## Background
A hire company supplies handling aids to small paint, adhesive and food-ingredient plants. Operators there lift full 25-litre drums from floor to bench all day. The company wants a wheeled, hand-guided pneumatic lift arm that it can deliver in the morning and put to work the same day. Stations stand among building posts, floors are washed down, and there are no electric sockets.

## Goals
- Lift a 40 kg drum from the floor to a 750 mm bench, at up to 0.3 m/s, about 200 times a day.
- Put the hook anywhere from 0.7 to 2 m from the machine's centre, round posts, with any number of full turns.
- Guide a full drum up or down with less than 50 N of hand force.
- Stay where it is parked against a 30 N push at the hook.

## Constraints
- Drum: 260 mm across, 483 mm high; flat lid 245 mm across, 446 mm above the floor and 37 mm below the rim. Drums stand side by side, so only the lid can be reached.
- Supply: shop air at 7 bar, 150 l/min at most.
- Free-standing, not bolted down; 1.4 times the tipping moment at full load and reach. Base within 1.35 m square, height under 2.6 m, mass under 500 kg.
- The grip holds twice the load, and lets go only when the drum stands.
- The drum stays held for 5 minutes if shop air fails, and for 30 seconds if a hose on the arm is cut. If a full drum comes off, the hook jumps no more than 200 mm.
- Wear parts are changed on site with hand tools.
- 60 machines a year, at a build cost of no more than €7,000 each.
- The maker is a small steel fabrication and machining shop. It can pay for drilling and welding jigs, but not for moulds, dies or press tools, and has one fitter for assembly.

**Design reasoning**

## What a 40 kg drum does to a long arm
The drum weighs 392 N; a control head and tool of about 8 kg bring the rope load to 470 N. I set the links at 1,210 and 1,034 mm, so the hook reaches 2,244 mm. With about 30 kg in the outer link and 29 kg in the inner:

- Elbow: 470 × 1.03 + 294 × 0.4 ≈ 600 N m.
- Column: 470 × 2.24 + 294 × 1.61 + 284 × 0.6 ≈ 1,700 N m.

## Lift, reach and ballast within the room allowed

| Question | Taken | Passed over | Why it loses |
|---|---|---|---|
| Lifting | Cylinder lying in the outer link, ropes over the tip | Cylinder hanging at the tip | 750 bench + 446 drum + 400 head + 871 closed cylinder + 300 arm = 2,767 mm, over 2.6 m |
| Rope falls | Three | Two | Needs 375 mm of stroke and so a link about 70 mm longer, with more moment to ballast |
| Arm | Two folding links | 2 m boom with trolley | Sweeps its full 2 m even for near drums, and cannot go round a post |
| Ballast | One 31.75 mm plate | Welded frame with weights | Even at 2 m reach with feet 1.25 m apart, about 200 kg must sit in the middle; the plate is frame and weight in one cut |

The plate weighs 1.15 m² × 31.75 mm × 7,850 kg/m³ = 286 kg. Column tube and foot plate add 62 kg. About a line through two feet, 550 mm from the centre, they restore 348 × 9.81 × 0.55 = 1,880 N m against about 1,120 N m of tipping. On the castors, 0.4 m out at worst, that is only 1,370 against 1,280 N m, so a valve at each foot must bar lifting until the foot is screwed down. How it can do so has to be worked out: only the supply runs up through the swivel, and a full receiver has 7.8 l of free air above 6 bar, where a lift to the bench takes 4.5 l.

## Three times the stroke from one cylinder
Rod-side air pulls a block with two sheaves toward the elbow. Two 3 mm ropes, 42 mm apart, each make three falls, so 340 mm of stroke gives 1,020 mm at the hook. A 63 mm bore with a 20 mm rod has 2,803 mm²: at 6 bar, 1,682 N / 3 × 0.93 = 521 N. A 50 mm bore gives 307 N and fails. The 75 mm square cylinder fits the 80 mm inside of a 90 mm tube.

The sheaves run 64 mm on the rope, 21 rope diameters, for the daily count of lifts. A pilot-operated regulator floats the load. The operator overcomes the friction, about 34 N at 93% efficiency, and some 2 N of flow resistance.

## Two vertical joints with air through them

| Axis | Needed | Given |
|---|---|---|
| Swivel, parked | 30 N × 2.244 m = 67 N m | 1,800 N × 0.45 × 0.10 m = 81 N m |
| Elbow, parked | 30 N × 1.034 m = 31 N m | 1,800 N × 0.45 × 0.09 m = 73 N m |
| Lift | 470 N | 521 N at 6 bar |
| Head turn | by hand | thrust ball bearing, ±171° |

The arm swings by hand on taper roller bearings set back to back. At the swivel they stand about 0.1 m apart in effect, so each takes some 17 kN. The spindle sees 1.7 kN m / 21,200 mm³ = 80 MPa at its 60 mm seat. The elbow spindle, 40 mm with a 19.5 mm bore, sees 600 N m / 5,930 mm³ = 101 MPa. Both sums leave out the notch at the seats' 0.8 mm corners, so fatigue there has to be worked out for the daily 200 lifts.

Each brake is a compact cylinder that presses a lined shoe on a steel disc. The lining's friction of 0.45 is for bare steel, so the discs are masked when the parts welded to them are zinc-plated. A guide plate takes the shoe's drag, so the rod does not.

Air enters through the hollow swivel spindle and a rotary head, so the arm turns without end. The elbow stops at ±150°, where a buffered post meets a lug.

Without air both brakes are off, and a tie would let the folded arm swing within its slack. So for moving, an M12 star screw at each joint is turned down through a block on the inner link into a hole in the brake disc. The elbow locks at either stop. The swivel's disc has a single hole for it, which locks the arm with the elbow ahead, in the pusher's sight.

## The inner link is also the air tank
The cost aim rules out a separate receiver with its brackets. The closed 110 × 80 × 5 mm tube holds 7.8 l. At 8 bar its corners see 585 N mm per mm / 4.17 mm² = 140 MPa, well under the 355 MPa of S355. The tube rises 0.25° toward the elbow, so that water runs to the drain cock near the hub.

## Holding the lid, and not letting go
An outside clamp has no room between drums. A 200 mm vacuum pad with a 176 mm opening holds 24,300 mm² × 0.045 MPa = 1,095 N even at the level where its ejector whistles.

The tool hangs on shoulder screws with 3 mm of play. When the drum stands, the head sinks on to the stem and presses a valve, which alone unlocks the release lever. A check valve in the cylinder port holds the load if the supply or the coiled hose fails. If a load is lost, a pawl on the sheave block swings by its own inertia into a toothed rack.

## Sixty a year: saw, plasma, laser and lathe

| Pieces | Material | Process and what it asks |
|---|---|---|
| Base plate | S235 | Plasma cut; all holes drilled and tapped in a jig |
| Column, inner and outer tubes | S355 | Sawn to length; holes after welding where fits matter |
| Flanges, discs, gussets, brake plates | S355 | Laser cut; one flange drawing serves twice |
| Spindles, hub | S355 | Turned; weldable steel; hub seats bored after welding |
| Elbow housing, lock blocks | S355 | Sawn bar; the housing's seats bored after welding |
| Tip axle, head shaft | 42CrMo4 | Turned |
| Sheave block, bulkhead | Aluminium 6061 | Milled from plate |
| Sheaves, rope bushes | Acetal | Turned; 360 sheaves a year do not pay for a mould |
| Catch rack, pawl | Wear steel | Laser cut, teeth included |
| Shroud, head cover | DC01, S235 | Laser cut and bent |

## Bought parts and air lines
Cylinders, bearings, valves, castors, feet and rope terminals are catalogue parts. A 10 mm line runs up inside the column; 8 mm lines feed the lift. One coiled hose with four cores serves the head: supply, lift pilot, brake signal and a supply return that senses a cut hose.

## Building it, and changing the ropes
The fitter builds the base and column, bolts on the spindle, turned so that the swivel locks with the elbow ahead, and lowers the inner link over it. Cylinder, block and tip sheaves are reeved on the bench and slid into the outer link as one unit. The outer link is then raised into the elbow. Valves are piped through the shroud's open far side; the head has a hatch for the same reason. Ropes end below in screw-on terminals with 6 mm of adjustment, so no swaging press goes to site.

## Verdict against the brief

| Target | Verdict |
|---|---|
| 40 kg | Met: 521 N against 470 N |
| Floor to 750 mm | Met: drum's underside reaches 865 mm |
| 0.3 m/s | To be tested; 0.1 m/s × 2,803 mm² × 6.4 bar absolute = 108 l/min |
| 200 lifts a day | Rope life to be tested |
| Hook from 0.7 to 2 m | Met for the hook: 0.605 to 2.244 m; near the floor a drum must stay up to 0.95 m out, to clear the base's corners |
| Full turns, round posts | Met: the swivel has no stop, and the elbow folds 150° to either side |
| 50 N guiding force | To be tested; estimate 36 N |
| 30 N when parked | Dry, to be tested: 81 / 2.244 = 36 N with air on. Missed when wet: the bare discs may get wet and rust, so a cover must keep them dry; how it closes round the brake cylinders, the stop post and the lock screws has to be worked out |
| Supply of 7 bar, 150 l/min | Peak flow to be tested; nothing needs electricity |
| Tipping, 1.4 | Met with the feet down: 1.7, without a side push. Missed on the castors: 1,370 / 1,280 = 1.07, as long as no valves at the feet bar lifting there |
| Base, height | Met: 1,205 × 1,190 mm, within 1,350 mm square; 2,319 mm with feet jacked, under 2,600 mm |
| 500 kg | About 457 kg by adding up the pieces; to be weighed |
| Grip, 2 × load | Met on a flat lid: 2.8 |
| Release only when standing | To be tested |
| 5 min without shop air | To be tested; 23 l / (4 × 0.8 l/min leak) = 7 min |
| 30 s with a cut hose | Missed for single tubes such as the lift pilot line and the vacuum tubes at the pad; for the coiled hose to be tested: 2.1 l / (4 × 0.8) = 39 s |
| 200 mm jump | To be tested; estimate 170 mm |
| Wear parts by hand tools | To be tested; for new ropes the lift unit is drawn out of the link |
| Jigs only | Met: made pieces are sawn, cut, machined, bent and welded, without moulds, dies or press tools |
| One fitter for 60 a year | Not shown; the assembly hours must be added up |
| €7,000 | Not costed, which must be done before release; the link as air tank, the turned sheaves and the shared flange serve it |

These weak spots remain:

- Folded and locked for moving, the arm still has its elbow well outside the base; the shroud's end there, 1.83 m above the floor, must be padded. Nothing bars moving the machine with the arm unlocked, so an interlock must be devised. The swivel's lock screw is reached from the base plate, but the elbow's is about 2.15 m above the floor, so a folding step, not modelled yet, must go with the machine.
- The pad needs a flat lid with no closure within its 200 mm; the hire company must still be asked whether all its customers' lids are so.
- The catch ignores lost loads under about 8 kg; how far and how fast the head then rises is still to be calculated.
- If the lift pilot line is cut, the load sinks slowly instead of stopping. The flow fuse in the cylinder's line must lose its bypass, so that it holds the load; how it shuts and reopens has to be tested, above all after a lost load, when a shut fuse would keep the full drum's lifting force on the empty head.
- If one of the two short vacuum tubes at the pad is cut, the drum falls. Both must become rigid metal pipes with a sliding seal for the 3 mm of play; its drag, which must still let the head sink, has to be worked out. The model below still has these two tubes and the fuse's bypass, and it lacks the valves at the feet, the brake cover, the shroud's padding, the interlock for moving and the folding step. All these changes must be made before release.
- At 62 bar litres the receiver needs a pressure-equipment assessment.

design.py (build123d, millimetres) builds the pieces and their assembly, and ends with product, the parts list, where each made piece names the folder of its shop programs. Its other words: bodies: what moves as one, the first standing still; joins: how the copies of a body hold; joints: a tree, each at 0 in the pose drawn; stops: copies that meet at the end of a range; couples: gears, screws, belts and cables; followers: pushed along until they touch; cables: drawn only; order: each copy with the way it comes from, and how far; show: about six seconds of the product at work; yearly: how many are made in a year; spec: the ratings, loads, sizes and flows of such a product; drives: what moves each axis; tools: tool points with their payload. Part 1 of 6:

FILE: design.py
"""Mobile pneumatic rope balancer with a folding jib, 40 kg."""
import math

from build123d import *


# ---------------------------------------------------------------- stock and standards
GAUGE_16, GAUGE_14, GAUGE_11 = 1.52, 1.9, 3.04
PLATE_5, PLATE_6, PLATE_8, PLATE_10, PLATE_16, PLATE_19, PLATE_32 = 4.76, 6.35, 7.94, 9.53, 15.88, 19.05, 31.75
PITCH = {3: 0.5, 4: 0.7, 5: 0.8, 6: 1, 8: 1.25, 10: 1.5, 12: 1.75, 16: 2, 20: 2.5, 24: 3}  # ISO metric coarse
CLEAR = {3: 3.4, 4: 4.5, 5: 5.5, 6: 6.6, 8: 9, 10: 11, 12: 13.5, 16: 17.5, 20: 22}  # ISO 273 medium
HEX_AF = {4: 7, 5: 8, 6: 10, 8: 13, 10: 16, 12: 18, 16: 24, 20: 30, 24: 36}
G18, G14, G38, G12, G34 = (9.73, 0.907, 8.8), (13.16, 1.337, 11.8), (16.66, 1.337, 15.5), (20.96, 1.814, 19.5), (26.44, 1.814, 24.5)  # ISO 228: major, pitch, tap drill
LEAD_IN = math.tan(math.radians(30))
FINE = 1.5  # pitch of the fine threads
CORD, CORD_GROOVE = 2.5, 3.15  # ISO 3601 O-ring and its groove's width
SLIP = 0.02  # g6 shafts and M7 bores lie so much under size
PLAY = 0.25  # each side, for what goes into or over the raw, painted tube
SHOULDER_R = 0.8  # at a bearing's shoulder, inside the corner of its cone
LEAK_OFF = 3  # vents each bearing chamber that lies beside an air seal, on the far side

# ---------------------------------------------------------------- axes
SWIVEL_ANGLE, ELBOW_ANGLE = 18, -64.5
INNER_LENGTH, OUTER_LENGTH = 1210, 1034
ELBOW_RANGE = 150  # each way from straight
FALLS, STROKE, ROD_OUT = 3, 340, 100  # the head travels FALLS x STROKE

# ---------------------------------------------------------------- base
BASE_TOP, BASE_WAIST, FOOT_PITCH = 170, 1000, 1100
EAR_R, EAR_ANGLE, WAIST_R = 42, 30, 250
BASE_UNDER = BASE_TOP - PLATE_32
FOOT_SPOTS = [(sx * FOOT_PITCH / 2, sy * FOOT_PITCH / 2) for sy in (-1, 1) for sx in (-1, 1)]
FOOT_D, FOOT_PAD, FOOT_HEX_TOP, FOOT_HEIGHT = 90, 6, 40, 224
FOOT_NUT_H = 21.5
FOOT_NUT_HEIGHTS = [42, BASE_UNDER - FOOT_NUT_H, BASE_UNDER - FOOT_NUT_H, 50]
CASTOR_SPOTS = [(sx * 437, sy * 455) for sy in (-1, 1) for sx in (-1, 1)]
CASTOR_HOLES = [(sx * 30, sy * 40) for sy in (-1, 1) for sx in (-1, 1)]  # EN 12532 plate, 80 x 60
CASTOR_BOLTS = [(x + u, y + v) for x, y in CASTOR_SPOTS for u, v in CASTOR_HOLES]
CASTOR_PLATE, CASTOR_TRAIL, CASTOR_TAP, WHEEL_D, WHEEL_W = 5, 40, 18, 110, 50
CASTOR_AXLE = WHEEL_D / 2 - BASE_UNDER
HANDLE_D, HANDLE_WALL, HANDLE_WIDTH, HANDLE_LENGTH, HANDLE_R, HANDLE_LEAN = 32, 3, 672, 685, 55, 24
HANDLE_Y, BRACE_Y, BRACE_LENGTH, COPE_D, BOW_OVERLENGTH = 315, 510, 428, 32.4, 10
BRACE_CROSSING = (BRACE_Y - HANDLE_Y) / math.tan(math.radians(HANDLE_LEAN))
STRIP_W, STRIP_FRONT, STRIP_REAR, STRIP_BOLT_Y = 40, 235, 578, (252, 385, 561)
HANDLE_BOLTS = [(s * HANDLE_WIDTH / 2, y) for s in (-1, 1) for y in STRIP_BOLT_Y]
EARTH_SPOT = (-358, -259)

# ---------------------------------------------------------------- column
COLUMN_D, COLUMN_WALL = 114, 8
COLUMN_PLATE, COLUMN_CORNER, COLUMN_BOLT_PITCH = 440, 22, 370
COLUMN_BOLTS = [(sx * COLUMN_BOLT_PITCH / 2, sy * COLUMN_BOLT_PITCH / 2) for sy in (-1, 1) for sx in (-1, 1)]
FLANGE_D, FLANGE_PCD, FLANGE_TOP, PILOT_HOLE = 190, 160, 2034, 50.5
COLUMN_FOOT, COLUMN_HEAD = BASE_TOP + PLATE_16, FLANGE_TOP - 2 * PLATE_16
INLET_HEIGHT, HAND_HOLE_D, HAND_HOLE_Z = 50, 30, 1972  # at the back: the gland, and the way to the hose's fitting
FILTER_Z, FILTER_OFF, FILTER_BRACKET, FILTER_SCREW_Z = 400, 26, 3, (28, 42)  # the air filter hangs on the back
ALARM_Z, ALARM_OFF, ALARM_D, ALARM_H, ALARM_SCREW_Z = 540, 34, 60, 150, (-12, 162)  # and the supply alarm over it
COLUMN_SCREW_Z = [*(FILTER_Z + z for z in FILTER_SCREW_Z), *(ALARM_Z + z for z in ALARM_SCREW_Z)]
GUSSET_H, GUSSET_W, GUSSET_TOE, GUSSET_TIP, GUSSET_WAIST, GUSSET_SNIPE = 400, 153, 28, 30, (77, 173), 14
GUSSET_HOLES = [((65, 66), 50), ((15, 386), 10)]


def around(r, count, start=0.0):
    return [(r * math.cos(a), r * math.sin(a)) for a in (math.radians(start + 360 * k / count) for k in range(count))]


FLANGE_BOLTS = around(FLANGE_PCD / 2, 4, 45)

# ---------------------------------------------------------------- A1 swivel
# bore, outside, width, cone width, cup width, corner, roller, rollers, cup angle, roller lean, apex, apex to roller
BEARING_32912 = (60, 85, 17, 17, 14, 1, 5.35, 34, 12.45, 11.6, -168.6, 180.3)
BEARING_30210 = (50, 90, 21.75, 20, 17, 1.5, 9.4, 20, 16, 14.12, -127.99, 143.47)
BEARING_32008 = (40, 68, 19, 19, 14.5, 1, 6.6, 22, 13.86, 12.36, -114.3, 126.16)
TAB_WASHER, KM10_H, KM8_H, KEYWAY_W, KEYWAY_DEPTH, KEYWAY_L = 1.25, 11, 9, 6.35, 3, 16
SEAL_W = 8
SWIVEL_DISC_D, SWIVEL_DISC_Z, SWIVEL_DISC_T, SWIVEL_DISC_PCD, DISC_HOLES = 245, 2062, PLATE_10, 206, 12
HUB_D, HUB_BOTTOM, HUB_TOP, HUB_WAIST, HUB_LEAK_OFF = 108, 2078, 2211, 79, 72
HUB_H = HUB_TOP - HUB_BOTTOM
HUB_LOWER_SEAT, HUB_SEAT = BEARING_32912[1] - SLIP, BEARING_30210[1] - SLIP
SWIVEL_SHOULDER, SWIVEL_UPPER_CUP = 2088, 2172
SWIVEL_LOWER_CUP, SWIVEL_NUT = SWIVEL_SHOULDER + BEARING_32912[2], SWIVEL_UPPER_CUP + BEARING_30210[2] + TAB_WASHER
SPIGOT_D, SPIGOT_L, HEEL_D, HEEL_H = 50, 21, 90, 10
NECK_D, NECK_R, NECK_TOP, COLLAR_D, LAND_D = 62, 5, 18, 76, 70
SWIVEL_LOWER_SEAT, SWIVEL_SEAT, TAPER_FROM, TAPER_TO = BEARING_32912[0] - SLIP, BEARING_30210[0] - SLIP, 110, 129
DISC_STEP, LAND_TOP = SWIVEL_DISC_Z - FLANGE_TOP, SWIVEL_SHOULDER - FLANGE_TOP
SWIVEL_THREAD, SWIVEL_THREAD_FROM, SWIVEL_THREAD_TO, NOSE_D, NOSE_TOP = BEARING_30210[0], 157, 174, 19.7, 206
NOSE_GROOVES, NOSE_GROOVE_D, NOSE_BORE, SPINDLE_DRILLED, PORT_DEPTH = (188, 198), 16, 10, 138, 12
SPINDLE_HEEL = [(SPIGOT_D / 2 - 1, -SPIGOT_L), (SPIGOT_D / 2, 1 - SPIGOT_L), (SPIGOT_D / 2, 0), (HEEL_D / 2, 0), (HEEL_D / 2, HEEL_H)]
SPINDLE_NECK = [(NECK_D / 2, HEEL_H, NECK_R), (NECK_D / 2, NECK_TOP), (COLLAR_D / 2, NECK_TOP + (COLLAR_D - NECK_D) / 2)]
SPINDLE_SEATS = [(COLLAR_D / 2, DISC_STEP), (LAND_D / 2, DISC_STEP), (LAND_D / 2, LAND_TOP - 1.5), (LAND_D / 2 - 0.6, LAND_TOP), (SWIVEL_LOWER_SEAT / 2, LAND_TOP, SHOULDER_R),
                 (SWIVEL_LOWER_SEAT / 2, TAPER_FROM), (SWIVEL_SEAT / 2, TAPER_TO), (SWIVEL_SEAT / 2, SWIVEL_THREAD_FROM - 1), (SWIVEL_THREAD / 2, SWIVEL_THREAD_FROM),
                 (SWIVEL_THREAD / 2, SWIVEL_THREAD_TO - 1), (SWIVEL_THREAD / 2 - 1, SWIVEL_THREAD_TO), (NOSE_D / 2, SWIVEL_THREAD_TO), (NOSE_D / 2, NOSE_TOP - 1.5), (NOSE_D / 2 - 0.6, NOSE_TOP)]
HUB_OUTSIDE = [(HUB_D / 2 - 0.5, 0), (HUB_D / 2, 0.5), (HUB_D / 2, HUB_H - 0.5), (HUB_D / 2 - 0.5, HUB_H)]
HUB_INSIDE = [(HUB_LOWER_SEAT / 2 + 0.8, 0), (HUB_LOWER_SEAT / 2, 1.5), (HUB_LOWER_SEAT / 2, SWIVEL_LOWER_CUP - HUB_BOTTOM), (HUB_WAIST / 2, SWIVEL_LOWER_CUP - HUB_BOTTOM),
              (HUB_WAIST / 2, SWIVEL_UPPER_CUP - HUB_BOTTOM), (HUB_SEAT / 2, SWIVEL_UPPER_CUP - HUB_BOTTOM), (HUB_SEAT / 2, HUB_H - 1.5), (HUB_SEAT / 2 + 0.8, HUB_H)]
# the cap's spigot and the air head's pilot centre the air head on the spindle's nose within 0.05
CAP_H, CAP_SPIGOT, CAP_SPIGOT_D, CAP_RECESS_D, CAP_PILOT_D, CAP_PILOT = 13, 7, HUB_SEAT - 0.04, 78, 38, 5
CAP_SCREWS, CAP_BORE_D, CAP_BORE_DEPTH, CAP_TAP = around(49, 4, 45), 7.5, 4.5, 10
AIR_HEAD_THREAD, AIR_HEAD_BORE, AIR_HEAD_NECK, AIR_HEAD_D, AIR_HEAD_SINK, AIR_HEAD_STEP, AIR_HEAD_H, AIR_HEAD_ROOF = 36, 20.1, 42, 50, CAP_H, 17, 27, 18
AIR_HEAD_PILOT_D, AIR_HEAD_PILOT = CAP_PILOT_D - 0.04, 3.5
AIR_HEAD_PINS, AIR_HEAD_PIN_D, AIR_HEAD_PIN_DEPTH, RELIEF_W = around(18, 2), 4, 5, 2.5
CAP_OUTSIDE = [(CAP_SPIGOT_D / 2 - 0.5, -CAP_SPIGOT), (CAP_SPIGOT_D / 2, 0.5 - CAP_SPIGOT), (CAP_SPIGOT_D / 2, 0), (HUB_D / 2, 0), (HUB_D / 2, CAP_H - 0.5), (HUB_D / 2 - 0.5, CAP_H)]
CAP_INSIDE = [(CAP_RECESS_D / 2, -CAP_SPIGOT), (CAP_RECESS_D / 2, 0), (AIR_HEAD_THREAD / 2, 0), (AIR_HEAD_THREAD / 2, CAP_H - CAP_PILOT), (CAP_PILOT_D / 2, CAP_H - CAP_PILOT),
              (CAP_PILOT_D / 2, CAP_H - 0.4), (CAP_PILOT_D / 2 + 0.4, CAP_H)]
AIR_HEAD_OUTSIDE = [(AIR_HEAD_THREAD / 2 - 1, -AIR_HEAD_SINK), (AIR_HEAD_THREAD / 2, 1 - AIR_HEAD_SINK), (AIR_HEAD_THREAD / 2, -AIR_HEAD_PILOT), (AIR_HEAD_PILOT_D / 2, -AIR_HEAD_PILOT),
                    (AIR_HEAD_PILOT_D / 2, 0), (AIR_HEAD_NECK / 2, 0), (AIR_HEAD_NECK / 2, AIR_HEAD_STEP), (AIR_HEAD_D / 2, AIR_HEAD_STEP), (AIR_HEAD_D / 2, AIR_HEAD_H - 3), (AIR_HEAD_D / 2 - 3, AIR_HEAD_H)]
AIR_HEAD_INSIDE = [(AIR_HEAD_BORE / 2 + 0.8, -AIR_HEAD_SINK), (AIR_HEAD_BORE / 2, 2 - AIR_HEAD_SINK), (AIR_HEAD_BORE / 2, AIR_HEAD_ROOF), (G14[0] / 2, AIR_HEAD_ROOF), (G14[0] / 2, AIR_HEAD_H)]

# ---------------------------------------------------------------- inner link, which is also the air receiver
INNER_H, INNER_W, INNER_WALL, INNER_R, INNER_BOTTOM = 110, 80, 5, 8, 2097
INNER_TOP, INNER_MID = INNER_BOTTOM + INNER_H, INNER_BOTTOM + INNER_H / 2
INNER_START, INNER_END, COPE_PLAY = 38, INNER_LENGTH - INNER_W / 2, 0.1
INNER_CAMBER = 0.25  # the tube rises to the elbow by more than it and the column sag, so that water runs to the drain cock
FEED_X, FEED_RISE, DRAIN_X, RECEIVER_HOLE, SOCKET_D, SOCKET_H = 199, 9, 137, 8, 22, 12
SAFETY_X = 300  # the safety valve is on the far side
INSPECTION_X, INSPECTION_HOLE, PLUG_SOCKET_D, PLUG_SOCKET_H, PLUG_RING = 1100, 22, 40, 18, (27, 32, 2)  # so is the plug by which it is lined and inspected
CHECK_VALVE_L, CHECK_VALVE_OFF, ADAPTER_REACH = 60, 11, 12
CLIP_X, CLIP_Y, CLIP_RISE = (390, 960), -30, 5.5  # clips of the brake tube

# ---------------------------------------------------------------- brakes: ISO 21287 cylinders, 63 mm bore
BRAKE_E, BRAKE_H, BRAKE_CAP, BRAKE_TG, BRAKE_ROD, BRAKE_ROD_D, BRAKE_ROD_THREAD, BRAKE_PORT = 75.5, 59, 12, 56.5, 8, 16, 10, 38
LINING, BRAKE_GAP, SHOE_D, SHOE_T, SHOE_FOOT, SHOE_CUP_D, SHOE_CUP, SHOE_STUD = 3, 2, 30, 6, 3.5, 17, 7, 20
# the shoe is a cup over the rod's end, and slides in a guide that takes the 880 N of drag; the guide is centred on it, and then screwed tight
SHOE_GUIDE_BORE, SHOE_GUIDE_R = 24, 15
SHOE_SHANK = SHOE_GUIDE_BORE - 0.06
SHOE_OUTSIDE = [(SHOE_SHANK / 2 - 0.5, -SHOE_CUP), (SHOE_SHANK / 2, 0.5 - SHOE_CUP), (SHOE_SHANK / 2, SHOE_T - SHOE_FOOT), (SHOE_D / 2, SHOE_T - SHOE_FOOT), (SHOE_D / 2, SHOE_T)]
SHOE_INSIDE = [(SHOE_CUP_D / 2, -SHOE_CUP), (SHOE_CUP_D / 2, 0), (BRAKE_ROD_THREAD / 2, 0), (BRAKE_ROD_THREAD / 2, SHOE_T)]
BRAKE_RISE = BRAKE_GAP + LINING + SHOE_T + BRAKE_ROD + BRAKE_H
BRAKE_SCREWS = [(sx * BRAKE_TG / 2, sy * BRAKE_TG / 2) for sy in (-1, 1) for sx in (-1, 1)]
SHOE_GUIDE_SCREWS = [(x, y) for x, y in BRAKE_SCREWS if x > 0]
SWIVEL_BRAKE_R, ELBOW_BRAKE_R, BRAKE_OVERHANG, BRAKE_PLATE = 100, 90, 42, PLATE_8
RIB_L, RIB_H, RIB_HOLE = 52, 46, ((14, 13), 8)

# ---------------------------------------------------------------- A2 elbow
OUTER_SIDE, OUTER_WALL, OUTER_R, OUTER_TOP = 90, 5, 8, 2068
OUTER_BOTTOM, OUTER_MID, OUTER_IN = OUTER_TOP - OUTER_SIDE, OUTER_TOP - OUTER_SIDE / 2, OUTER_SIDE / 2 - OUTER_WALL
ELBOW_DISC_D, ELBOW_DISC_PCD, ELBOW_DISC_BORE = 212, 176, 64
ELBOW_DISC_SCREWS = [(sx * 38, sy * 22) for sy in (-1, 1) for sx in (-1, 1)]
ELBOW_SHOULDER, ELBOW_UPPER_CUP, CHANNEL_Z, CHANNEL_W, CHANNEL_D, AIR_HOLE = 2107, 2165, 2145, 6, 36, 6
ELBOW_LOWER_CUP, ELBOW_NUT = ELBOW_SHOULDER + BEARING_32008[2], ELBOW_UPPER_CUP + BEARING_32008[2] + TAB_WASHER
ELBOW_RINGS = (CHANNEL_Z - 9, CHANNEL_Z + 9)
ELBOW_SPINDLE_Z, ELBOW_SPINDLE_H, ELBOW_SPINDLE_D, ELBOW_SEAT, ELBOW_THREAD_L, ELBOW_DRILLED = OUTER_BOTTOM - 6, 225, 49.9, BEARING_32008[0] - SLIP, 16, 180
ELBOW_STEP, ELBOW_THREAD, ELBOW_THREAD_FROM = ELBOW_SHOULDER - ELBOW_SPINDLE_Z, BEARING_32008[0], ELBOW_SPINDLE_H - ELBOW_THREAD_L
ELBOW_NOSE_TOP, ELBOW_NOSE_GROOVE, TUBE_GLAND_H = 244, 239, 6  # the nose and its O-ring turn in the cap, and are the brake air's rotary joint
ELBOW_SPINDLE = [(ELBOW_SPINDLE_D / 2 - 1, 0), (ELBOW_SPINDLE_D / 2, 1), (ELBOW_SPINDLE_D / 2, ELBOW_STEP - 1.5), (ELBOW_SPINDLE_D / 2 - 0.6, ELBOW_STEP), (ELBOW_SEAT / 2, ELBOW_STEP, SHOULDER_R),
                 (ELBOW_SEAT / 2, ELBOW_THREAD_FROM - 1), (ELBOW_THREAD / 2, ELBOW_THREAD_FROM), (ELBOW_THREAD / 2, ELBOW_SPINDLE_H - 1), (ELBOW_THREAD / 2 - 1, ELBOW_SPINDLE_H),
                 (NOSE_D / 2, ELBOW_SPINDLE_H), (NOSE_D / 2, ELBOW_NOSE_TOP - 1.5), (NOSE_D / 2 - 0.6, ELBOW_NOSE_TOP)]
HOUSING_SEAT, HOUSING_RELIEF, HOUSING_BORE, CAGE_ROOM = BEARING_32008[1] - SLIP, 60, 40.2, 5  # a 32008 wants 4 behind its cup
HOUSING_LOW, HOUSING_CHANNEL, HOUSING_HIGH = (z - INNER_BOTTOM for z in (ELBOW_LOWER_CUP, CHANNEL_Z, ELBOW_UPPER_CUP))
HOUSING_LEAK_OFFS = (HOUSING_LOW + CAGE_ROOM / 2, HOUSING_HIGH - CAGE_ROOM / 2)
VEE_W = 10  # the air hole ends in a vee, whose flanks lead the upper O-ring past it
VEE_D = HOUSING_BORE + VEE_W * LEAD_IN
HOUSING_INSIDE = [(HOUSING_SEAT / 2 + 1.5 * LEAD_IN, 0), (HOUSING_SEAT / 2, 1.5), (HOUSING_SEAT / 2, HOUSING_LOW), (HOUSING_RELIEF / 2, HOUSING_LOW), (HOUSING_RELIEF / 2, HOUSING_LOW + CAGE_ROOM),
                  (HOUSING_BORE / 2 + 1.5 * LEAD_IN, HOUSING_LOW + CAGE_ROOM), (HOUSING_BORE / 2, HOUSING_LOW + CAGE_ROOM + 1.5), (HOUSING_BORE / 2, HOUSING_CHANNEL - VEE_W / 2), (VEE_D / 2, HOUSING_CHANNEL),
                  (HOUSING_BORE / 2, HOUSING_CHANNEL + VEE_W / 2), (HOUSING_BORE / 2, HOUSING_HIGH - CAGE_ROOM), (HOUSING_RELIEF / 2, HOUSING_HIGH - CAGE_ROOM),
                  (HOUSING_RELIEF / 2, HOUSING_HIGH), (HOUSING_SEAT / 2, HOUSING_HIGH), (HOUSING_SEAT / 2, INNER_H - 1.5), (HOUSING_SEAT / 2 + 1.5 * LEAD_IN, INNER_H)]
TENON_L, TENON_IN, TENON_R, WELD_BEVEL = 8, INNER_WALL + 1, 4, 4  # the tenon backs a full butt weld to the tube, which fills the bevel and is ground flush
BOSS_D, BOSS_H, BOSS_RIM_D, BOSS_RIM, BOSS_SPIGOT_D, BOSS_SPIGOT, BOSS_HOLLOW = 40, 24, 72, 2, 68.07, 8, 17
SKIRT_BORE, SKIRT_ROOF = 62, -1.5  # the cap is tapped in by its thin skirt, which holds 600 N or more against the brake air's 220, and prised out by its rim
BOSS_OUTSIDE = [(BOSS_SPIGOT_D / 2 - 0.5, -BOSS_SPIGOT), (BOSS_SPIGOT_D / 2, 1 - BOSS_SPIGOT), (BOSS_SPIGOT_D / 2, 0), (BOSS_RIM_D / 2, 0), (BOSS_RIM_D / 2, BOSS_RIM),
                (BOSS_D / 2, BOSS_RIM), (BOSS_D / 2, BOSS_H - 1), (BOSS_D / 2 - 1, BOSS_H)]
BOSS_INSIDE = [(SKIRT_BORE / 2, -BOSS_SPIGOT), (SKIRT_BORE / 2, SKIRT_ROOF), (AIR_HEAD_BORE / 2 + 0.8, SKIRT_ROOF), (AIR_HEAD_BORE / 2, SKIRT_ROOF + 2), (AIR_HEAD_BORE / 2, BOSS_HOLLOW),
               (G18[0] / 2, BOSS_HOLLOW), (G18[0] / 2, BOSS_H)]
LUG_D, LUG_H, STOP_POST_D, STOP_POST_H, BUFFER_D, BUFFER_H = 32, 20, 16, 19, 28, 12
STOP_R = round((LUG_D + BUFFER_D) / 4 / math.sin(math.radians(180 - ELBOW_RANGE) / 2))
# for moving, a star screw locks each joint: it goes down through a block on the inner link's far side into the brake disc; it is drawn backed off
LOCK_THREAD, LOCK_SCREW, LOCK_RISE, LOCK_SIDE, LOCK_L, LOCK_DROP, LOCK_X, LOCK_Y = 12, 60, 16, 30, 64, 5, 60, ELBOW_DISC_PCD / 2
ELBOW_LOCK_HOLES = [around(LOCK_Y, 1, 90 - s * ELBOW_RANGE)[0] for s in (-1, 1)]

# ---------------------------------------------------------------- outer link and A3 lift
OUTER_REAR, OUTER_TIP, TIP_SLANT, SPINDLE_HOLE = -55, 1039, 15, 50
SIGHT_HOLE = (667, 35, 4)
LIFT_BORE, LIFT_E, LIFT_CAP, LIFT_TG, LIFT_B, LIFT_L2, LIFT_VA, LIFT_ROD, LIFT_WH, LIFT_AM = 63, 75, 40.5, 56.5, 45, 27, 4, 20, 37, 32  # ISO 15552
LIFT_BODY, LIFT_FRONT = 121 + STROKE, 492
LIFT_SCREWS = [(sx * LIFT_TG / 2, sy * LIFT_TG / 2) for sy in (-1, 1) for sx in (-1, 1)]
LIFT_PORT_X, VENT_PORT_X, LIFT_PORT_HOLE = LIFT_FRONT - LIFT_CAP / 2, LIFT_FRONT - LIFT_BODY + LIFT_CAP / 2, 25
# EN 10219 tube is 78.1 to 81.9 inside, and its seam is laid to the far side: bulkhead and slider bear on the bottom wall alone, and the top screws only pin the bulkhead
BULKHEAD_W, BULKHEAD_H, BULKHEAD_T, BULKHEAD_R, BULKHEAD_LEAD, BULKHEAD_BORE = 76, 77.5, 12, 6, 1, 45.2
BULKHEAD_SCREW_Y, BULKHEAD_TAP, BULKHEAD_PIN_HOLE, BULKHEAD_PIN_DEPTH = 12, 13, 6.2, 11
ROD_NUT = 8
BLOCK_X = LIFT_FRONT + LIFT_WH + ROD_OUT + ROD_NUT
ROPE_D, ROPE_Y, SHEAVE_PITCH_D, SHEAVE_D, SHEAVE_W, SHEAVE_HOLE = 3, 21, 64, 70, 8, 21
GROOVE_R, GROOVE_ANGLE = 1.6, 45  # DIN 15061, 1.5 rope diameters deep; the flanks take a fleet angle of 4 degrees, and the ropes' is 2.9 at the most
SHEAVE_BEARING, SHEAVE_SEAT, RACE_D, SHEAVE_GAP = (12, 24, 6), 23.92, 15.5, 1  # 6901
# pins near the ends of each wrap, and the slider under the block's sheaves, keep a slack rope in its groove
KEEPER_GAP, KEEPER_D, KEEPER_L, KEEPER_ANGLE = 0.8, 4, 50, 55
KEEPER_X, KEEPER_Z = around(SHEAVE_D / 2 + KEEPER_GAP + KEEPER_D / 2, 1, KEEPER_ANGLE)[0]
BLOCK_L, BLOCK_W, BLOCK_UNDER, BLOCK_OVER, BLOCK_PIN_X, BLOCK_TAP = 65, 23, SHEAVE_D / 2 + KEEPER_GAP, 13, 35, 27
TOWER_L, TOWER_R, ANCHOR_Y, ANCHOR_Z, ANCHOR_HOLE = 20, 7, 7.5, 25, 4  # the ropes start in the block's tall rear, far from the first sheave
BLOCK_KEEPER = (BLOCK_PIN_X - KEEPER_X, KEEPER_Z)
SLIDER_L, SLIDER_W, SLIDER_T, SLIDER_SCREWS, SLIDER_TAP, SLIDER_SINK = 50, 42, OUTER_IN - PLAY - BLOCK_UNDER, [(10, -7), (40, 7)], 9, 0.5
PIN_D, PIN_TAP, ROPE_HOLE = SHEAVE_BEARING[0] - SLIP, 15, 10
TIP_AXLE_X = OUTER_LENGTH - SHEAVE_PITCH_D / 2
# each sheave is placed by the face that its bearing is flush with; its shoulder keeps it on the bearing one way, and its neighbour the other
TIP_SHEAVE_Y, BLOCK_SHEAVE_Y = ROPE_Y + SHEAVE_W / 2, BLOCK_W / 2 + SHEAVE_GAP + SHEAVE_W
RETURN_SHEAVE_Y = TIP_SHEAVE_Y - 2 * SHEAVE_W - SHEAVE_GAP
BLOCK_SPACER, TIP_SPACER = (n * (SHEAVE_W - SHEAVE_BEARING[2]) + SHEAVE_GAP for n in (1, 2))
BLOCK_PIN_L, SLEEVE_L, SLEEVE_BORE, RACK_BUSH = 2 * BLOCK_SHEAVE_Y - 0.5, OUTER_IN - TIP_SHEAVE_Y, 12.2, (12.05, 14, 2 * (RETURN_SHEAVE_Y - TIP_SPACER))
# the axle sits in reamed holes of both walls; its screw draws the stack against the near wall, the jig's datum, and its head slides in the far one, whatever the tube's width
AXLE_HEAD_D, AXLE_NEAR, AXLE_FAR, TOMMY_D, TOMMY_Y = 16, 1.5 - OUTER_SIDE / 2, 55, 4, 50
TIP_AXLE = [(PIN_D / 2 - 0.5, AXLE_NEAR), (PIN_D / 2, AXLE_NEAR + 0.5), (PIN_D / 2, TIP_SHEAVE_Y), (RACE_D / 2, TIP_SHEAVE_Y), ((AXLE_HEAD_D - SLIP) / 2, TIP_SHEAVE_Y + 1),
            ((AXLE_HEAD_D - SLIP) / 2, AXLE_FAR - 0.5), ((AXLE_HEAD_D - SLIP) / 2 - 0.5, AXLE_FAR)]
BLOCK_PIN = [(PIN_D / 2 - 0.5, -BLOCK_PIN_L / 2), (PIN_D / 2, 0.5 - BLOCK_PIN_L / 2), (PIN_D / 2, BLOCK_PIN_L / 2 - 0.5), (PIN_D / 2 - 0.5, BLOCK_PIN_L / 2)]
SHEAVE_EDGE = 0.2
SHEAVE_OUTSIDE = [(SHEAVE_D / 2 - SHEAVE_EDGE, 0), (SHEAVE_D / 2, SHEAVE_EDGE), (SHEAVE_D / 2, SHEAVE_W - SHEAVE_EDGE), (SHEAVE_D / 2 - SHEAVE_EDGE, SHEAVE_W)]
SHEAVE_INSIDE = [(SHEAVE_SEAT / 2 + 0.4, 0), (SHEAVE_SEAT / 2, 0.4), (SHEAVE_SEAT / 2, SHEAVE_BEARING[2]), (SHEAVE_HOLE / 2, SHEAVE_BEARING[2]), (SHEAVE_HOLE / 2, SHEAVE_W)]
# the catch: a rack hangs on the tip axle and runs through the block; the pawl's weight holds it clear, and its inertia throws it in when the block starts back with 0.25 g
RACK_L, RACK_TOP, RACK_EYE, RACK_NECK, RACK_SLOT, RACK_SLOT_TOP = 440, -17, RACK_BUSH[1] + 0.2, 26, 5.5, -15.5
TOOTH_PITCH, TOOTH_H, TOOTH_LAND, TOOTH_ROOT, TOOTH_UNDERCUT, TEETH, FIRST_TOOTH = 5, 2.5, 1, 1.5, 20, 70, -36.5
PAWL_PIVOT, PAWL_PIN, PAWL_HOLE, PAWL_BOSS_R, PAWL_SLOT = (58, -10), (5, 20), 5.1, 6, 15
PAWL_REACH, PAWL_CLEAR, PAWL_HOOK, PAWL_NOSE, PAWL_ARM, PAWL_NECK, PAWL_TAIL, PAWL_WEIGHT = 31, 1.5, 2.8, 6, 7.5, 7, 31, (19, 18)
PAWL_TIP, PAWL_REST = RACK_TOP + PAWL_CLEAR - PAWL_PIVOT[1], BLOCK_OVER - PAWL_PIVOT[1]
PAWL_SWING = math.degrees(math.asin((PAWL_CLEAR + TOOTH_H - PAWL_TIP) / math.hypot(PAWL_REACH, PAWL_TIP)) + math.atan(PAWL_TIP / PAWL_REACH))
TIP_CAP_LIP, TIP_CAP_BEND, TIP_CAP_SCREW_IN, TIP_CAP_SIDE_SCREW, TIP_CAP_TOP_SCREW = 17, 1.6, 9, 29, 28
TIP_CAP_HALF, TIP_COS, TIP_TAN = OUTER_SIDE / 2 + PLAY, math.cos(math.radians(TIP_SLANT)), math.tan(math.radians(TIP_SLANT))  # the cap lies about the middle of the tube's slanted end
TIP_CAP_FACE, TIP_CAP_LOW, TIP_CAP_SIDE_TOP, TIP_CAP_TAB = TIP_CAP_BEND + GAUGE_16, -OUTER_SIDE / 2 / TIP_COS, TIP_CAP_HALF / TIP_COS - 3, TIP_CAP_HALF - TIP_CAP_BEND - 2
TIP_CAP_ACROSS = [(x, s * (TIP_CAP_HALF + GAUGE_16)) for x, s in ((-TIP_CAP_LIP, -1), (TIP_CAP_FACE, -1), (TIP_CAP_FACE, 1), (-TIP_CAP_LIP, 1))]
TIP_CAP_UPWARD = [(TIP_CAP_FACE, 0), *((x, (TIP_CAP_HALF + GAUGE_16) / TIP_COS - x * TIP_TAN) for x in (TIP_CAP_FACE, -TIP_CAP_LIP))]
GUIDE_REAR, GUIDE_FRONT, GUIDE_W, GUIDE_H, GUIDE_R, GUIDE_SCREW_X = -28, 14, 70, 20, 4, (-20, 6)  # from the rope line
BUSH_D, BUSH_H, BUSH_HEAD, BUSH_BORE, BUSH_SEAT = 16, 36, 3, 6.5, 20  # its head is shut in between guide and spider
BUSH_TOP = PLATE_5 + BUSH_HEAD
BELL_R, BELL_ANGLE, BELL_L = SHEAVE_PITCH_D / 2, 25, 8  # a rope that is pulled aside bends no tighter than on the sheaves
ROPE_BUSH = [(BUSH_D / 2 - 0.5, -BUSH_H), (BUSH_D / 2, 0.5 - BUSH_H), (BUSH_D / 2, PLATE_5), (BUSH_SEAT / 2 - 0.15, PLATE_5), (BUSH_SEAT / 2 - 0.15, BUSH_TOP)]
BELL_MOUTH = [(BUSH_BORE / 2 + BELL_L * math.tan(math.radians(BELL_ANGLE)), -BUSH_H), (BUSH_BORE / 2, BELL_L - BUSH_H, BELL_R), (BUSH_BORE / 2, BUSH_TOP)]
RING_R, RING_SWEEP, SPOKE_W, SPIDER_HUB_D = 70, 359.5, 14, 70  # the ring's ends are butt welded
RING_ROD = 8.5  # the thickest rod that the rolls take to this ring
SPIDER_Z = OUTER_BOTTOM - GUIDE_H - PLATE_5
RING_Z, TIE_ANGLES, TIE_W, TIE_T = SPIDER_Z + PLATE_5 + RING_ROD / 2, (-154, -64, 25), 3.6, 1.2
HOSE_D, HOSE_Z, HOLDER_X, HOLDER_SIDE, HOLDER_H, HOLDER_HOLE, HOLDER_THREAD, HOLDER_NUT = 14, 1944, 936, 22, 29, 18, 8, 4

# ---------------------------------------------------------------- shroud
SHROUD_TOP, SHROUD_BOTTOM, SHROUD_CORNER, SHROUD_KNEE, SHROUD_NOSE, SHROUD_SLOPE, SHROUD_BEND = 1998, 1832, 35, 256, 716, 14.5, 1.6
SHROUD_IN, SHROUD_SCREW_X, SHROUD_SCREW_Z = OUTER_SIDE / 2 + PLAY, (-39, 313, 667), 1989
SHROUD_LINE = [(OUTER_REAR, SHROUD_BOTTOM + SHROUD_CORNER), (OUTER_REAR + SHROUD_CORNER, SHROUD_BOTTOM), (SHROUD_KNEE, SHROUD_BOTTOM),
               (SHROUD_NOSE, SHROUD_BOTTOM + (SHROUD_NOSE - SHROUD_KNEE) * math.tan(math.radians(SHROUD_SLOPE)))]
BELLY_TOP = OUTER_BOTTOM - 0.5
BOOSTER_S, BOOSTER_SCREW_Y, GAUGE_S, REGULATOR_S = 35, 10, 151, 235  # along the slope
GAUGE_D, REGULATOR_NECK = 50, 30
TAG_X, TAG_Z, TAG_W, TAG_H, TAG_T = 59, 1897, 104, 92, 0.76
TAG_RIVETS = [(sx * (TAG_W / 2 - 6), sy * (TAG_H / 2 - 6)) for sy in (-1, 1) for sx in (-1, 1)]
# the far side comes off for piping and service: it is screwed to the tube, and to three lugs on the belly
SIDE_LUG_L, SIDE_LUG_H, SIDE_LUG_SCREW, SIDE_LUG_X, SIDE_LUG_S = 20, 18, 10, 20, (95, 400)
LINE_FILTER_X, LINE_FILTER_Y, LINE_FILTER_EAR, LINE_FILTER_SCREW = 130, 18, 3, 30  # the second filter hangs under the tube
HOLDING_DROP, INLINE_L, BLEED_HOLE = 22, 40, 20  # the holding valve's bleed button is pressed through the far side
SPLITTER_X, SPLITTER_H, SPLITTER_SCREW_Y, TRIP_X, TRIP_Y, TRIP_H, TRIP_SCREW_X = 620, 30, 29, 540, 6, 25.5, 13

# ---------------------------------------------------------------- rope ends and A4 swivel
LINK_W, LINK_LOW, LINK_MID, LINK_HIGH, LINK_SPACER_D, LINK_TAP, TERMINAL_H, FORK_W, FORK_GAP = 14, 1460, 1521, 1574, 12, 12, 38, 11, 5.5
HEAD_BOTTOM, HEAD_TOP, TRAY_T = 1139, 1418, GAUGE_11
SWIVEL_BLOCK_Z, SWIVEL_BLOCK_H, SWIVEL_BLOCK_L, SWIVEL_BLOCK_W, SWIVEL_BLOCK_R = 1440, 35, 36, 2 * ROPE_Y - PLATE_5, 5
THRUST, THRUST_POCKET_D, THRUST_POCKET, PLAIN_BUSH = (12, 26, 9), 26.5, 6, (12, 14, 15)  # 51101, ISO 3547
THRUST_Z = SWIVEL_BLOCK_Z + SWIVEL_BLOCK_H - THRUST_POCKET
SHAFT_D, SHAFT_COLLAR_D, SHAFT_COLLAR, SHAFT_FLATS, SHAFT_UP, SHAFT_DOWN = 11.97, 28, 18, 24, 75, 27
# the slotted nut clamps its washer on the journal's shoulder, and is pinned
STUD_D, SHAFT_THREAD, TOP_STUD_D, JOURNAL_TOP = 12, 21, 10, THRUST_Z + THRUST[2] - HEAD_TOP - TRAY_T
SLOTTED_NUT_H, SPLIT_PIN_D, SPLIT_PIN_Z = 12, 2.5, JOURNAL_TOP + 11.5
HEAD_SHAFT = [(STUD_D / 2 - 1, -SHAFT_DOWN), (STUD_D / 2, 1 - SHAFT_DOWN), (STUD_D / 2, 0), (SHAFT_COLLAR_D / 2, 0), (SHAFT_COLLAR_D / 2, SHAFT_COLLAR), (SHAFT_D / 2, SHAFT_COLLAR),
              (SHAFT_D / 2, JOURNAL_TOP), (TOP_STUD_D / 2, JOURNAL_TOP), (TOP_STUD_D / 2, SHAFT_UP - 1), (TOP_STUD_D / 2 - 1, SHAFT_UP)]
TOP_STUD_NECK = TOP_STUD_D - 1.5 * PITCH[TOP_STUD_D]
# a pin in the head's roof meets one in the swivel block, so that the coiled hose can't be wound up
TURN_STOP_R, ROOF_PIN, HOOK_PIN, HOOK_PIN_Z, HOOK_PIN_DEPTH = 35, (6, 40), (5, 28), 1446, 8
HEAD_TURN = 180 - math.degrees(math.asin((ROOF_PIN[0] + HOOK_PIN[0]) / 2 / TURN_STOP_R))

# ---------------------------------------------------------------- control head
HEAD_BACK, HEAD_FRONT, HEAD_W, HEAD_LIP, HEAD_BEND = -47, 51, 100, 16, 2
HEAD_H, HEAD_IN, HEAD_WALL_X, PANEL_X = HEAD_TOP - HEAD_BOTTOM, HEAD_W / 2 - GAUGE_14, HEAD_BACK + GAUGE_14, HEAD_FRONT + GAUGE_11
HEAD_PLATE, CLINCH_HOLE = PLATE_6, 5.4
PANEL_SCREWS = [(s * 40, z) for s in (-1, 1) for z in (1152, 1278, 1405)]
HEAD_GAUGE_D, HEAD_GAUGE_Z, KNOB_Z, KNOB_NECK, TOGGLE_Y, TOGGLE_Z, TOGGLE_NECK = 40, 1319, 1249, 20, 12, 1277, 12
EJECTOR_X, EJECTOR_SCREW_Z = -22, (1256, 1275)
SELECTOR_X, SELECTOR_Z, BALANCE_Y, BALANCE_Z, LATCH_Y, LATCH_Z, DISTRIBUTOR_Z, VALVE_SCREW = 7, 1170, 26, 1255, -6, 1258, 1355, 9
# the panel's tubes are pushed home and released through a hatch in the far wall
HATCH_X, HATCH_Z, HATCH_W, HATCH_H, WINDOW_W, WINDOW_H, WINDOW_R, HATCH_VENT = 2, 1299, 82, 216, 66, 182, 6, (40, 3)
HATCH_SCREWS = [(sx * 27, sz * 100) for sz in (-1, 1) for sx in (-1, 1)]
STORE_X, STORE_D, STORE_H, STORE_OFF, STORE_SCREW = -14, 70, 180, 39, 60  # the ejector's air store hangs on the hatch
RELEASE_Z, RELEASE_L, RELEASE_PIVOT, RELEASE_SWING = 1168, 65, 57, 10
ROOF_HOLES = {"supply": (-33.5, 3, 10), "brake": (-28, -33, 10), "pilot": (-13, -38, 10), "store": (-30, 20, 10)}
FLOOR_HOLES = {"vacuum": (32, -28, 10), "thumb": (12, 35, 14)}
TRAY_ANGLE, TRAY_R, TRAY_ARM_W, TRAY_HUB_D, CONNECTOR_R, CONNECTOR_SCREW = 205, 100, 20, 44, 112, 5
HOSE_CLIP_R, HOSE_CLIP_SCREW, HOSE_CLIP_W, HOSE_CLIP_T, HOSE_CLIP_LINER = 96, 14, 12, 0.8, 1.5  # a P-clip takes the hose's pull half a turn before the connector
HOSE_CLIP_RISE = HOSE_D / 2 + HOSE_CLIP_LINER + HOSE_CLIP_T
GRIP_Z, GRIP_DROOP, GRIP_D, GRIP_WALL, GRIP_L, GRIP_SLEEVE = 1187, 16, 22, 3, 205, 102
COLLAR_X, GRIP_COLLAR, THUMB_SEAT, THUMB_ACCESS = 13, (36, 14, GRIP_D + 0.5), 2.5, 9  # the collar slides over the paint; the thumb valve's screws bear inside the tube
GRIP_BACK = (HEAD_WALL_X - PANEL_X) / math.cos(math.radians(GRIP_DROOP))
THUMB_X, THUMB_SCREW, THUMB_PIVOT, THUMB_SWING, PROP_REAR, PROP_FRONT = 60, 12, (-22, 33), 5, 15, 40

# ---------------------------------------------------------------- vacuum tool and drum
# the stem hangs on shoulder screws; once the load stands, the head sinks on to it and presses the plunger of a valve in the floor
LOST_MOTION, SHOULDER_SCREW, STEM_HOLE, SET_DOWN_NECK, SET_DOWN_W, SET_DOWN_H, PLUNGER_D = 3, (6, 10, 5, 9.5), 6.8, (10, 1), 18, 30, 4  # ISO 7379: shoulder, its length, thread, its length
STEM_FLANGE_D, STEM_FLANGE, STEM_D, STEM_NECK, STEM_L, STEM_THREAD, STEM_RELIEF, STEM_SCREWS = 50, SHOULDER_SCREW[1] - LOST_MOTION, 25, 37, 91, 20, 4.15, around(19, 4, 45)
STEM = [(STEM_THREAD / 2 - 1.6, -STEM_L), (STEM_THREAD / 2, 1.6 - STEM_L), (STEM_THREAD / 2, -STEM_NECK), (STEM_D / 2, -STEM_NECK), (STEM_D / 2, -STEM_FLANGE),
        (STEM_FLANGE_D / 2, -STEM_FLANGE), (STEM_FLANGE_D / 2, 0)]
# a hardened pin, pressed into the stem, slides greased in the floor and the grip tube and takes the handle's moment; the valve stands beside it
STEM_PIN, STEM_PIN_DEPTH, SET_DOWN_SPOT = (12, 100), 18, (0, -18)  # ISO 8734
STEM_PIN_SEAT, STEM_PIN_GUIDE, STEM_PIN_DRILLED = STEM_PIN[0] - 0.02, STEM_PIN[0] + 0.1, (STEM_PIN[0] - 0.2, STEM_PIN_DEPTH + 3)
TOOL_FLANGE_D, TOOL_FLANGE_TOP, TOOL_POSTS, POST_H, POST_TAP = 78, 1076, around(28, 3, 90), 30, 11
STANDPIPE_SPOT, STANDPIPE_NOTCH, TEE_Z, RELIEF_SPOT = (0, -28), 17, 1099, (-56, -35)
PAD_D, PAD_SEAL_W, PAD_SEAL = 200, 12, 9
RESERVE_INSIDE, RESERVE_OUTSIDE, RESERVE_DEPTH = 72, 152, 14.5  # a trough in the plate's underside is the vacuum's reserve: 0.33 l with the rest
LAND_RING_D, LAND_RING_W, LAND_RING, LAND_RING_GAP = 172, 10, 6, 6  # the lid lands on it when the seal is squeezed by a third
PAD_TOP = TOOL_FLANGE_TOP - PLATE_10 - POST_H
LID_Z = PAD_TOP - PLATE_19 - LAND_RING

DRUM_D, DRUM_BOTTOM, DRUM_TOP, DRUM_HOOPS, DRUM_HANDLE_Z, DRUM_TURN = 260, 565, 1048, (720, 882), 976, -70

# ---------------------------------------------------------------- push-in ports of the bought valves: place, way out, tube
X, Y, Z, NX, NY, NZ = (1, 0, 0), (0, 1, 0), (0, 0, 1), (-1, 0, 0), (0, -1, 0), (0, 0, -1)
PORT_L = 4
FEED_TEE_PORTS = {"air": ((12, 0, -20), X, 8), "brake": ((0, 0, -36), NZ, 6)}
BRAKE_TEE_PORTS = {"swivel": ((-18, 0, 18), NX, 8), "elbow": ((18, 0, 18), X, 8)}
FILTER_PORTS = {"in": ((-28, 0, -10), NZ, 10), "out": ((28, 0, -10), NZ, 10), "alarm": ((28, 0, 10), Z, 4)}
ALARM_PORTS = {"in": ((16, 0, 0), NZ, 4)}
LINE_FILTER_PORTS = {"in": ((-20, 0, -22), NX, 8), "out": ((20, 0, -22), X, 8)}
INLINE_PORTS = {"in": ((0, 0, INLINE_L), Z, 8)}
REGULATOR_PORTS = {"in": ((-20, 13, 33), NX, 8), "booster": ((-20, -13, 33), NX, 8), "gauge": ((-20, 0, 19), NX, 4), "head": ((20, -8, 30), X, 6)}
BOOSTER_INLET, BOOSTER_PORTS = (25, -14, 43), {"out": ((25, 5, 50), X, 8), "pilot": ((25, 19, 43), X, 4)}
HOLDING_INLET, HOLDING_PORTS = (-15, 0, -HOLDING_DROP), {"pilot": ((15, 0, -HOLDING_DROP), X, 4)}
TRIP_PORTS = {"in": ((22, 0, -16), X, 4), "out": ((-22, 0, -16), NX, 4)}
SPLITTER_PORTS = {"brake": ((-20, -22, -16), NX, 6), "supply": ((-20, -8, -16), NX, 6), "trip": ((-20, TRIP_Y, -16), NX, 4), "pilot": ((-20, 20, -18), NX, 4),
                  "hose": ((20, 0, -16), X, HOSE_D)}
CONNECTOR_PORTS = {"hose": ((0, 14, 11), Y, HOSE_D), "supply": ((-11, -8, 16), NX, 6), "brake": ((-11, 1, 8), NX, 4), "pilot": ((-11, 9, 16), NX, 4)}
DISTRIBUTOR_PORTS = {"in": ((ROOF_HOLES["supply"][0] - HEAD_WALL_X, ROOF_HOLES["supply"][1], 29), Z, 6), "grip": ((18, -12, 0), X, 4), "brake": ((18, 12, 0), X, 4),
                     "loaded": ((18, 0, -20), X, 4), "empty": ((9, 6, -29), NZ, 4), "latch": ((9, -12, -29), NZ, 4), "store": ((12, 13.5, 29), Z, 4), "set down": ((9, 18, -10), Y, 4)}
STORE_PORTS = {"air": ((0, STORE_OFF, STORE_H / 2), Z, 4)}
LATCH_PORTS = {"in": ((9, 7, 15), Z, 4), "sense": ((15, -7, 15), Z, 4), "toggle": ((22, 5, 6), X, 4), "out": ((22, -5, -9), X, 4)}
TOGGLE_PORTS = {"in": ((-27, 0, 0), NX, 4), "out": ((-14, 9, 0), Y, 4)}
KNOB_PORTS = {"in": ((-30, 0, 0), NX, 4), "out": ((-15, 15, 0), Y, 4)}
BALANCE_PORTS = {"in": ((-8, -10, 15), Z, 4), "out": ((8, -13, -15), NZ, 4)}
EJECTOR_PORTS = {"in": ((14, 9, 11), X, 4), "gauge": ((7, 9, 21), Z, 4), "latch": ((-7, 9, 21), Z, 4), "pad": ((7, 9, -21), NZ, 6), "sense": ((-7, 9, -21), NZ, 4)}
SELECTOR_PORTS = {"empty": ((-27, -13, 18), Z, 4), "loaded": ((29, -13, 18), Z, 4), "pilot": ((10, -13, 18), Z, 4), "sense": ((-27, -24, 10), NY, 4), "thumb": ((5, -13, -18), NZ, 10)}
SET_DOWN_PORTS = {"in": ((0, -SET_DOWN_W / 2, 12), NY, 4), "out": ((-SET_DOWN_W / 2, 0, RELEASE_Z - HEAD_BOTTOM - HEAD_PLATE), NX, 4)}
RELEASE_PORTS = {"pad": ((-RELEASE_PIVOT, 4, -11), NZ, 6)}
THUMB_PORTS = {"hose": ((-2, -15, -25), NZ, 10)}
STANDPIPE_PORTS = {"release": ((-13, 0, TEE_Z - PAD_TOP), NX, 6), "ejector": ((13, 0, TEE_Z - PAD_TOP), X, 6)}

# ---------------------------------------------------------------- where the frames lie
UP, DOWN, TO_X, TO_NX, TO_Y, TO_NY = Rot(0, 0, 0), Rot(180, 0, 0), Rot(0, 90, 0), Rot(0, -90, 0), Rot(-90, 0, 0), Rot(90, 0, 0)
ON_FLOOR, HANGING = (Align.CENTER, Align.CENTER, Align.MIN), (Align.CENTER, Align.CENTER, Align.MAX)
INNER = Rot(0, 0, SWIVEL_ANGLE)
CAMBER = Pos(INNER_END, 0, 0) * Rot(0, -INNER_CAMBER, 0) * Pos(-INNER_END, 0, 0)
RECEIVER = INNER * Pos(0, 0, INNER_MID) * CAMBER
RECEIVER_PORTS = [(Pos(FEED_X, -INNER_W / 2, FEED_RISE) * TO_NY, RECEIVER_HOLE), (Pos(DRAIN_X, 0, -INNER_H / 2) * DOWN, RECEIVER_HOLE),
                  (Pos(SAFETY_X, INNER_W / 2, 0) * TO_Y, RECEIVER_HOLE), (Pos(INSPECTION_X, INNER_W / 2, 0) * TO_Y, INSPECTION_HOLE)]
ELBOW = INNER * Pos(INNER_LENGTH, 0, 0)
OUTER = ELBOW * Rot(0, 0, ELBOW_ANGLE)
HEAD = OUTER * Pos(OUTER_LENGTH, 0, 0)
SWIVEL_BRAKE = INNER * Pos(-SWIVEL_BRAKE_R, 0, SWIVEL_DISC_Z + SWIVEL_DISC_T + BRAKE_RISE)
ELBOW_BRAKE = ELBOW * Pos(ELBOW_BRAKE_R, 0, OUTER_TOP + PLATE_6 + BRAKE_RISE)
BLOCK = OUTER * Pos(BLOCK_X, 0, OUTER_MID)
SLOPE = Pos(SHROUD_KNEE, 0, SHROUD_BOTTOM) * Rot(0, -SHROUD_SLOPE, 0)
SIDE_LUGS = [Pos(SIDE_LUG_X, SHROUD_IN, SHROUD_BOTTOM + GAUGE_16), *(SLOPE * Pos(s, SHROUD_IN, GAUGE_16) for s in SIDE_LUG_S)]
TIP = Pos(OUTER_TIP, 0, OUTER_MID) * Rot(0, -TIP_SLANT, 0)
GRIP = HEAD * Pos(PANEL_X, 0, GRIP_Z) * Rot(0, GRIP_DROOP, 0)
FLOOR_FROM_GRIP = Rot(0, -GRIP_DROOP, 0) * Pos(-PANEL_X, 0, HEAD_BOTTOM - GRIP_Z)


def along_tip(z):
    """x of the outer tube's slanted end, z above the tube's middle."""
    return OUTER_TIP - z * TIP_TAN


TIP_SIDE_SCREWS = [(along_tip(z) - TIP_CAP_SCREW_IN, z) for z in (-TIP_CAP_SIDE_SCREW, TIP_CAP_SIDE_SCREW)]
TIP_TOP_SCREWS = [(along_tip(OUTER_SIDE / 2) - TIP_CAP_SCREW_IN, s * TIP_CAP_TOP_SCREW) for s in (-1, 1)]
BULKHEAD_SCREWS = [(LIFT_FRONT + BULKHEAD_T / 2, s * BULKHEAD_SCREW_Y) for s in (-1, 1)]
# holes in the outer tube, by wall: the two places along the wall, the diameter, and whether it is tapped
OUTER_HOLES_TOP = [*((*p, 5, True) for p in ELBOW_DISC_SCREWS), *((*p, 6, True) for p in BULKHEAD_SCREWS), *((*p, 5, True) for p in TIP_TOP_SCREWS)]
OUTER_HOLES_BOTTOM = [*((x, 0, LIFT_PORT_HOLE, False) for x in (LIFT_PORT_X, VENT_PORT_X)), *((LINE_FILTER_X + s * LINE_FILTER_SCREW, LINE_FILTER_Y, 5, True) for s in (-1, 1)),
                      *((*p, CLEAR[6], False) for p in BULKHEAD_SCREWS), *((SPLITTER_X, s * SPLITTER_SCREW_Y, 5, True) for s in (-1, 1)),
                      *((TRIP_X + s * TRIP_SCREW_X, TRIP_Y, 4, True) for s in (-1, 1)), (HOLDER_X, 0, HOLDER_THREAD, True),
                      *((OUTER_LENGTH + x, 0, 5, True) for x in GUIDE_SCREW_X), *((OUTER_LENGTH, s * ROPE_Y, ROPE_HOLE, False) for s in (-1, 1))]
OUTER_HOLES_SIDE = [*((x, SHROUD_SCREW_Z - OUTER_MID, 5, True) for x in SHROUD_SCREW_X), *((*p, 5, True) for p in TIP_SIDE_SCREWS), (*SIGHT_HOLE, False)]
AXLE_SEATS = [(-1, SHEAVE_BEARING[0]), (1, AXLE_HEAD_D)]  # the side, and the reamed diameter
# holes in the head's cover: the place along the wall, the height, the diameter
COVER_HOLES_NEAR = [(EJECTOR_X, z, CLEAR[4]) for z in EJECTOR_SCREW_Z]
COVER_HOLES_FAR = [(SELECTOR_X + s * VALVE_SCREW, SELECTOR_Z, CLEAR[4]) for s in (-1, 1)]
COVER_HOLES_BACK = [*((s * VALVE_SCREW, z, CLEAR[4]) for z in (DISTRIBUTOR_Z, RELEASE_Z) for s in (-1, 1)), (0, RELEASE_Z, 6),
                    *((y, z + s * VALVE_SCREW, CLEAR[4]) for y, z in ((BALANCE_Y, BALANCE_Z), (LATCH_Y, LATCH_Z)) for s in (-1, 1)), (BALANCE_Y, BALANCE_Z, 7)]
HATCH_NUTS = [(HATCH_X + x, HATCH_Z + z) for x, z in HATCH_SCREWS]


# ================================================================ features that several pieces share
def half_section(outside, inside=None):
    """The section of a turned piece, from (radius, z) points with z rising; a third number rounds that corner."""
    corners = [*outside, *(inside or [(0, outside[0][1]), (0, outside[-1][1])])[::-1]]
    with BuildSketch(Plane.XZ) as section:
        Polygon(*[p[:2] for p in corners], align=None)
        for r, z, radius in (p for p in corners if len(p) > 2):
            fillet(section.vertices().sort_by_distance((r, z))[0], radius)
    return section.sketch


def groove(root, width, z):
    """What a groove takes from a shaft."""
    with BuildPart() as cut:
        with Locations((0, 0, z)):
            Cylinder(root / 2 + 6, width)
            Cylinder(root / 2, width, mode=Mode.SUBTRACT)
    return cut.part


def core_size(d, pitch=None):
    return round(d - (pitch or PITCH[d]) + 0.01, 1)


def drilled_depth(d, depth, pitch=None):
    return depth + 2.5 * (pitch or PITCH[d])


def blind_hole(d, depth, angle=118):
    """A drilled hole with its point, down from z = 0."""
    with BuildPart() as hole:
        revolve(half_section([(d / 2, -depth), (d / 2, 0)], [(0, -depth - d / 2 / math.tan(math.radians(angle / 2))), (0, 0)]), Axis.Z)
    return hole.part


def tapped_hole(d, depth, pitch=None):
    """A blind tapped hole, down from z = 0."""
    with BuildPart() as hole:
        add(blind_hole(core_size(d, pitch), drilled_depth(d, depth, pitch)))
        Cylinder(d / 2, depth, align=HANGING)
    return hole.part


def keyway(seat, top):
    """The slot for a tab washer's tongue, on the +x side of a spindle's thread."""
    with BuildPart() as slot:
        with BuildSketch(Plane.YZ.offset(seat / 2 - KEYWAY_DEPTH)):
            with Locations((0, top)):
                SlotCenterToCenter(2 * KEYWAY_L, KEYWAY_W, rotation=90)
        extrude(amount=2 * KEYWAY_DEPTH)
    return slot.part


def sink_d(d):
    return round(2.24 * d, 2)  # ISO 10642


# ================================================================ base
def make_base_plate():
    half, waist, a = FOOT_PITCH / 2, BASE_WAIST / 2, math.radians(EAR_ANGLE)
    knee = half - EAR_R * math.sin(a) - (half + EAR_R * math.cos(a) - waist) / math.tan(a)
    tip = half + EAR_R / math.sin(math.pi / 4 - a) / math.sqrt(2)
    rear = half + EAR_R / math.tan(math.pi / 4 - a / 2)
    right = [(knee, -waist), (tip, -tip), (waist, -knee), (waist, knee), (rear, half + EAR_R)]
    with BuildPart() as plate:
        with BuildSketch() as outline:
            Polygon(*right, *[(-x, y) for x, y in right[::-1]], align=None)
            fillet(outline.vertices().filter_by(lambda v: abs(v.X) > half), EAR_R)
            fillet(outline.vertices().filter_by(lambda v: min(abs(abs(v.X) - knee), abs(abs(v.Y) - knee)) < 0.01), WAIST_R)
        extrude(amount=PLATE_32)
        for spots, thread in ((FOOT_SPOTS, 24), (COLUMN_BOLTS, 16), ([*HANDLE_BOLTS, EARTH_SPOT], 10)):
            with Locations(*spots):
                Hole(thread / 2)
        with Locations(*[Pos(*p) * DOWN for p in CASTOR_BOLTS]):
            add(tapped_hole(8, CASTOR_TAP), mode=Mode.SUBTRACT)
    return plate.part
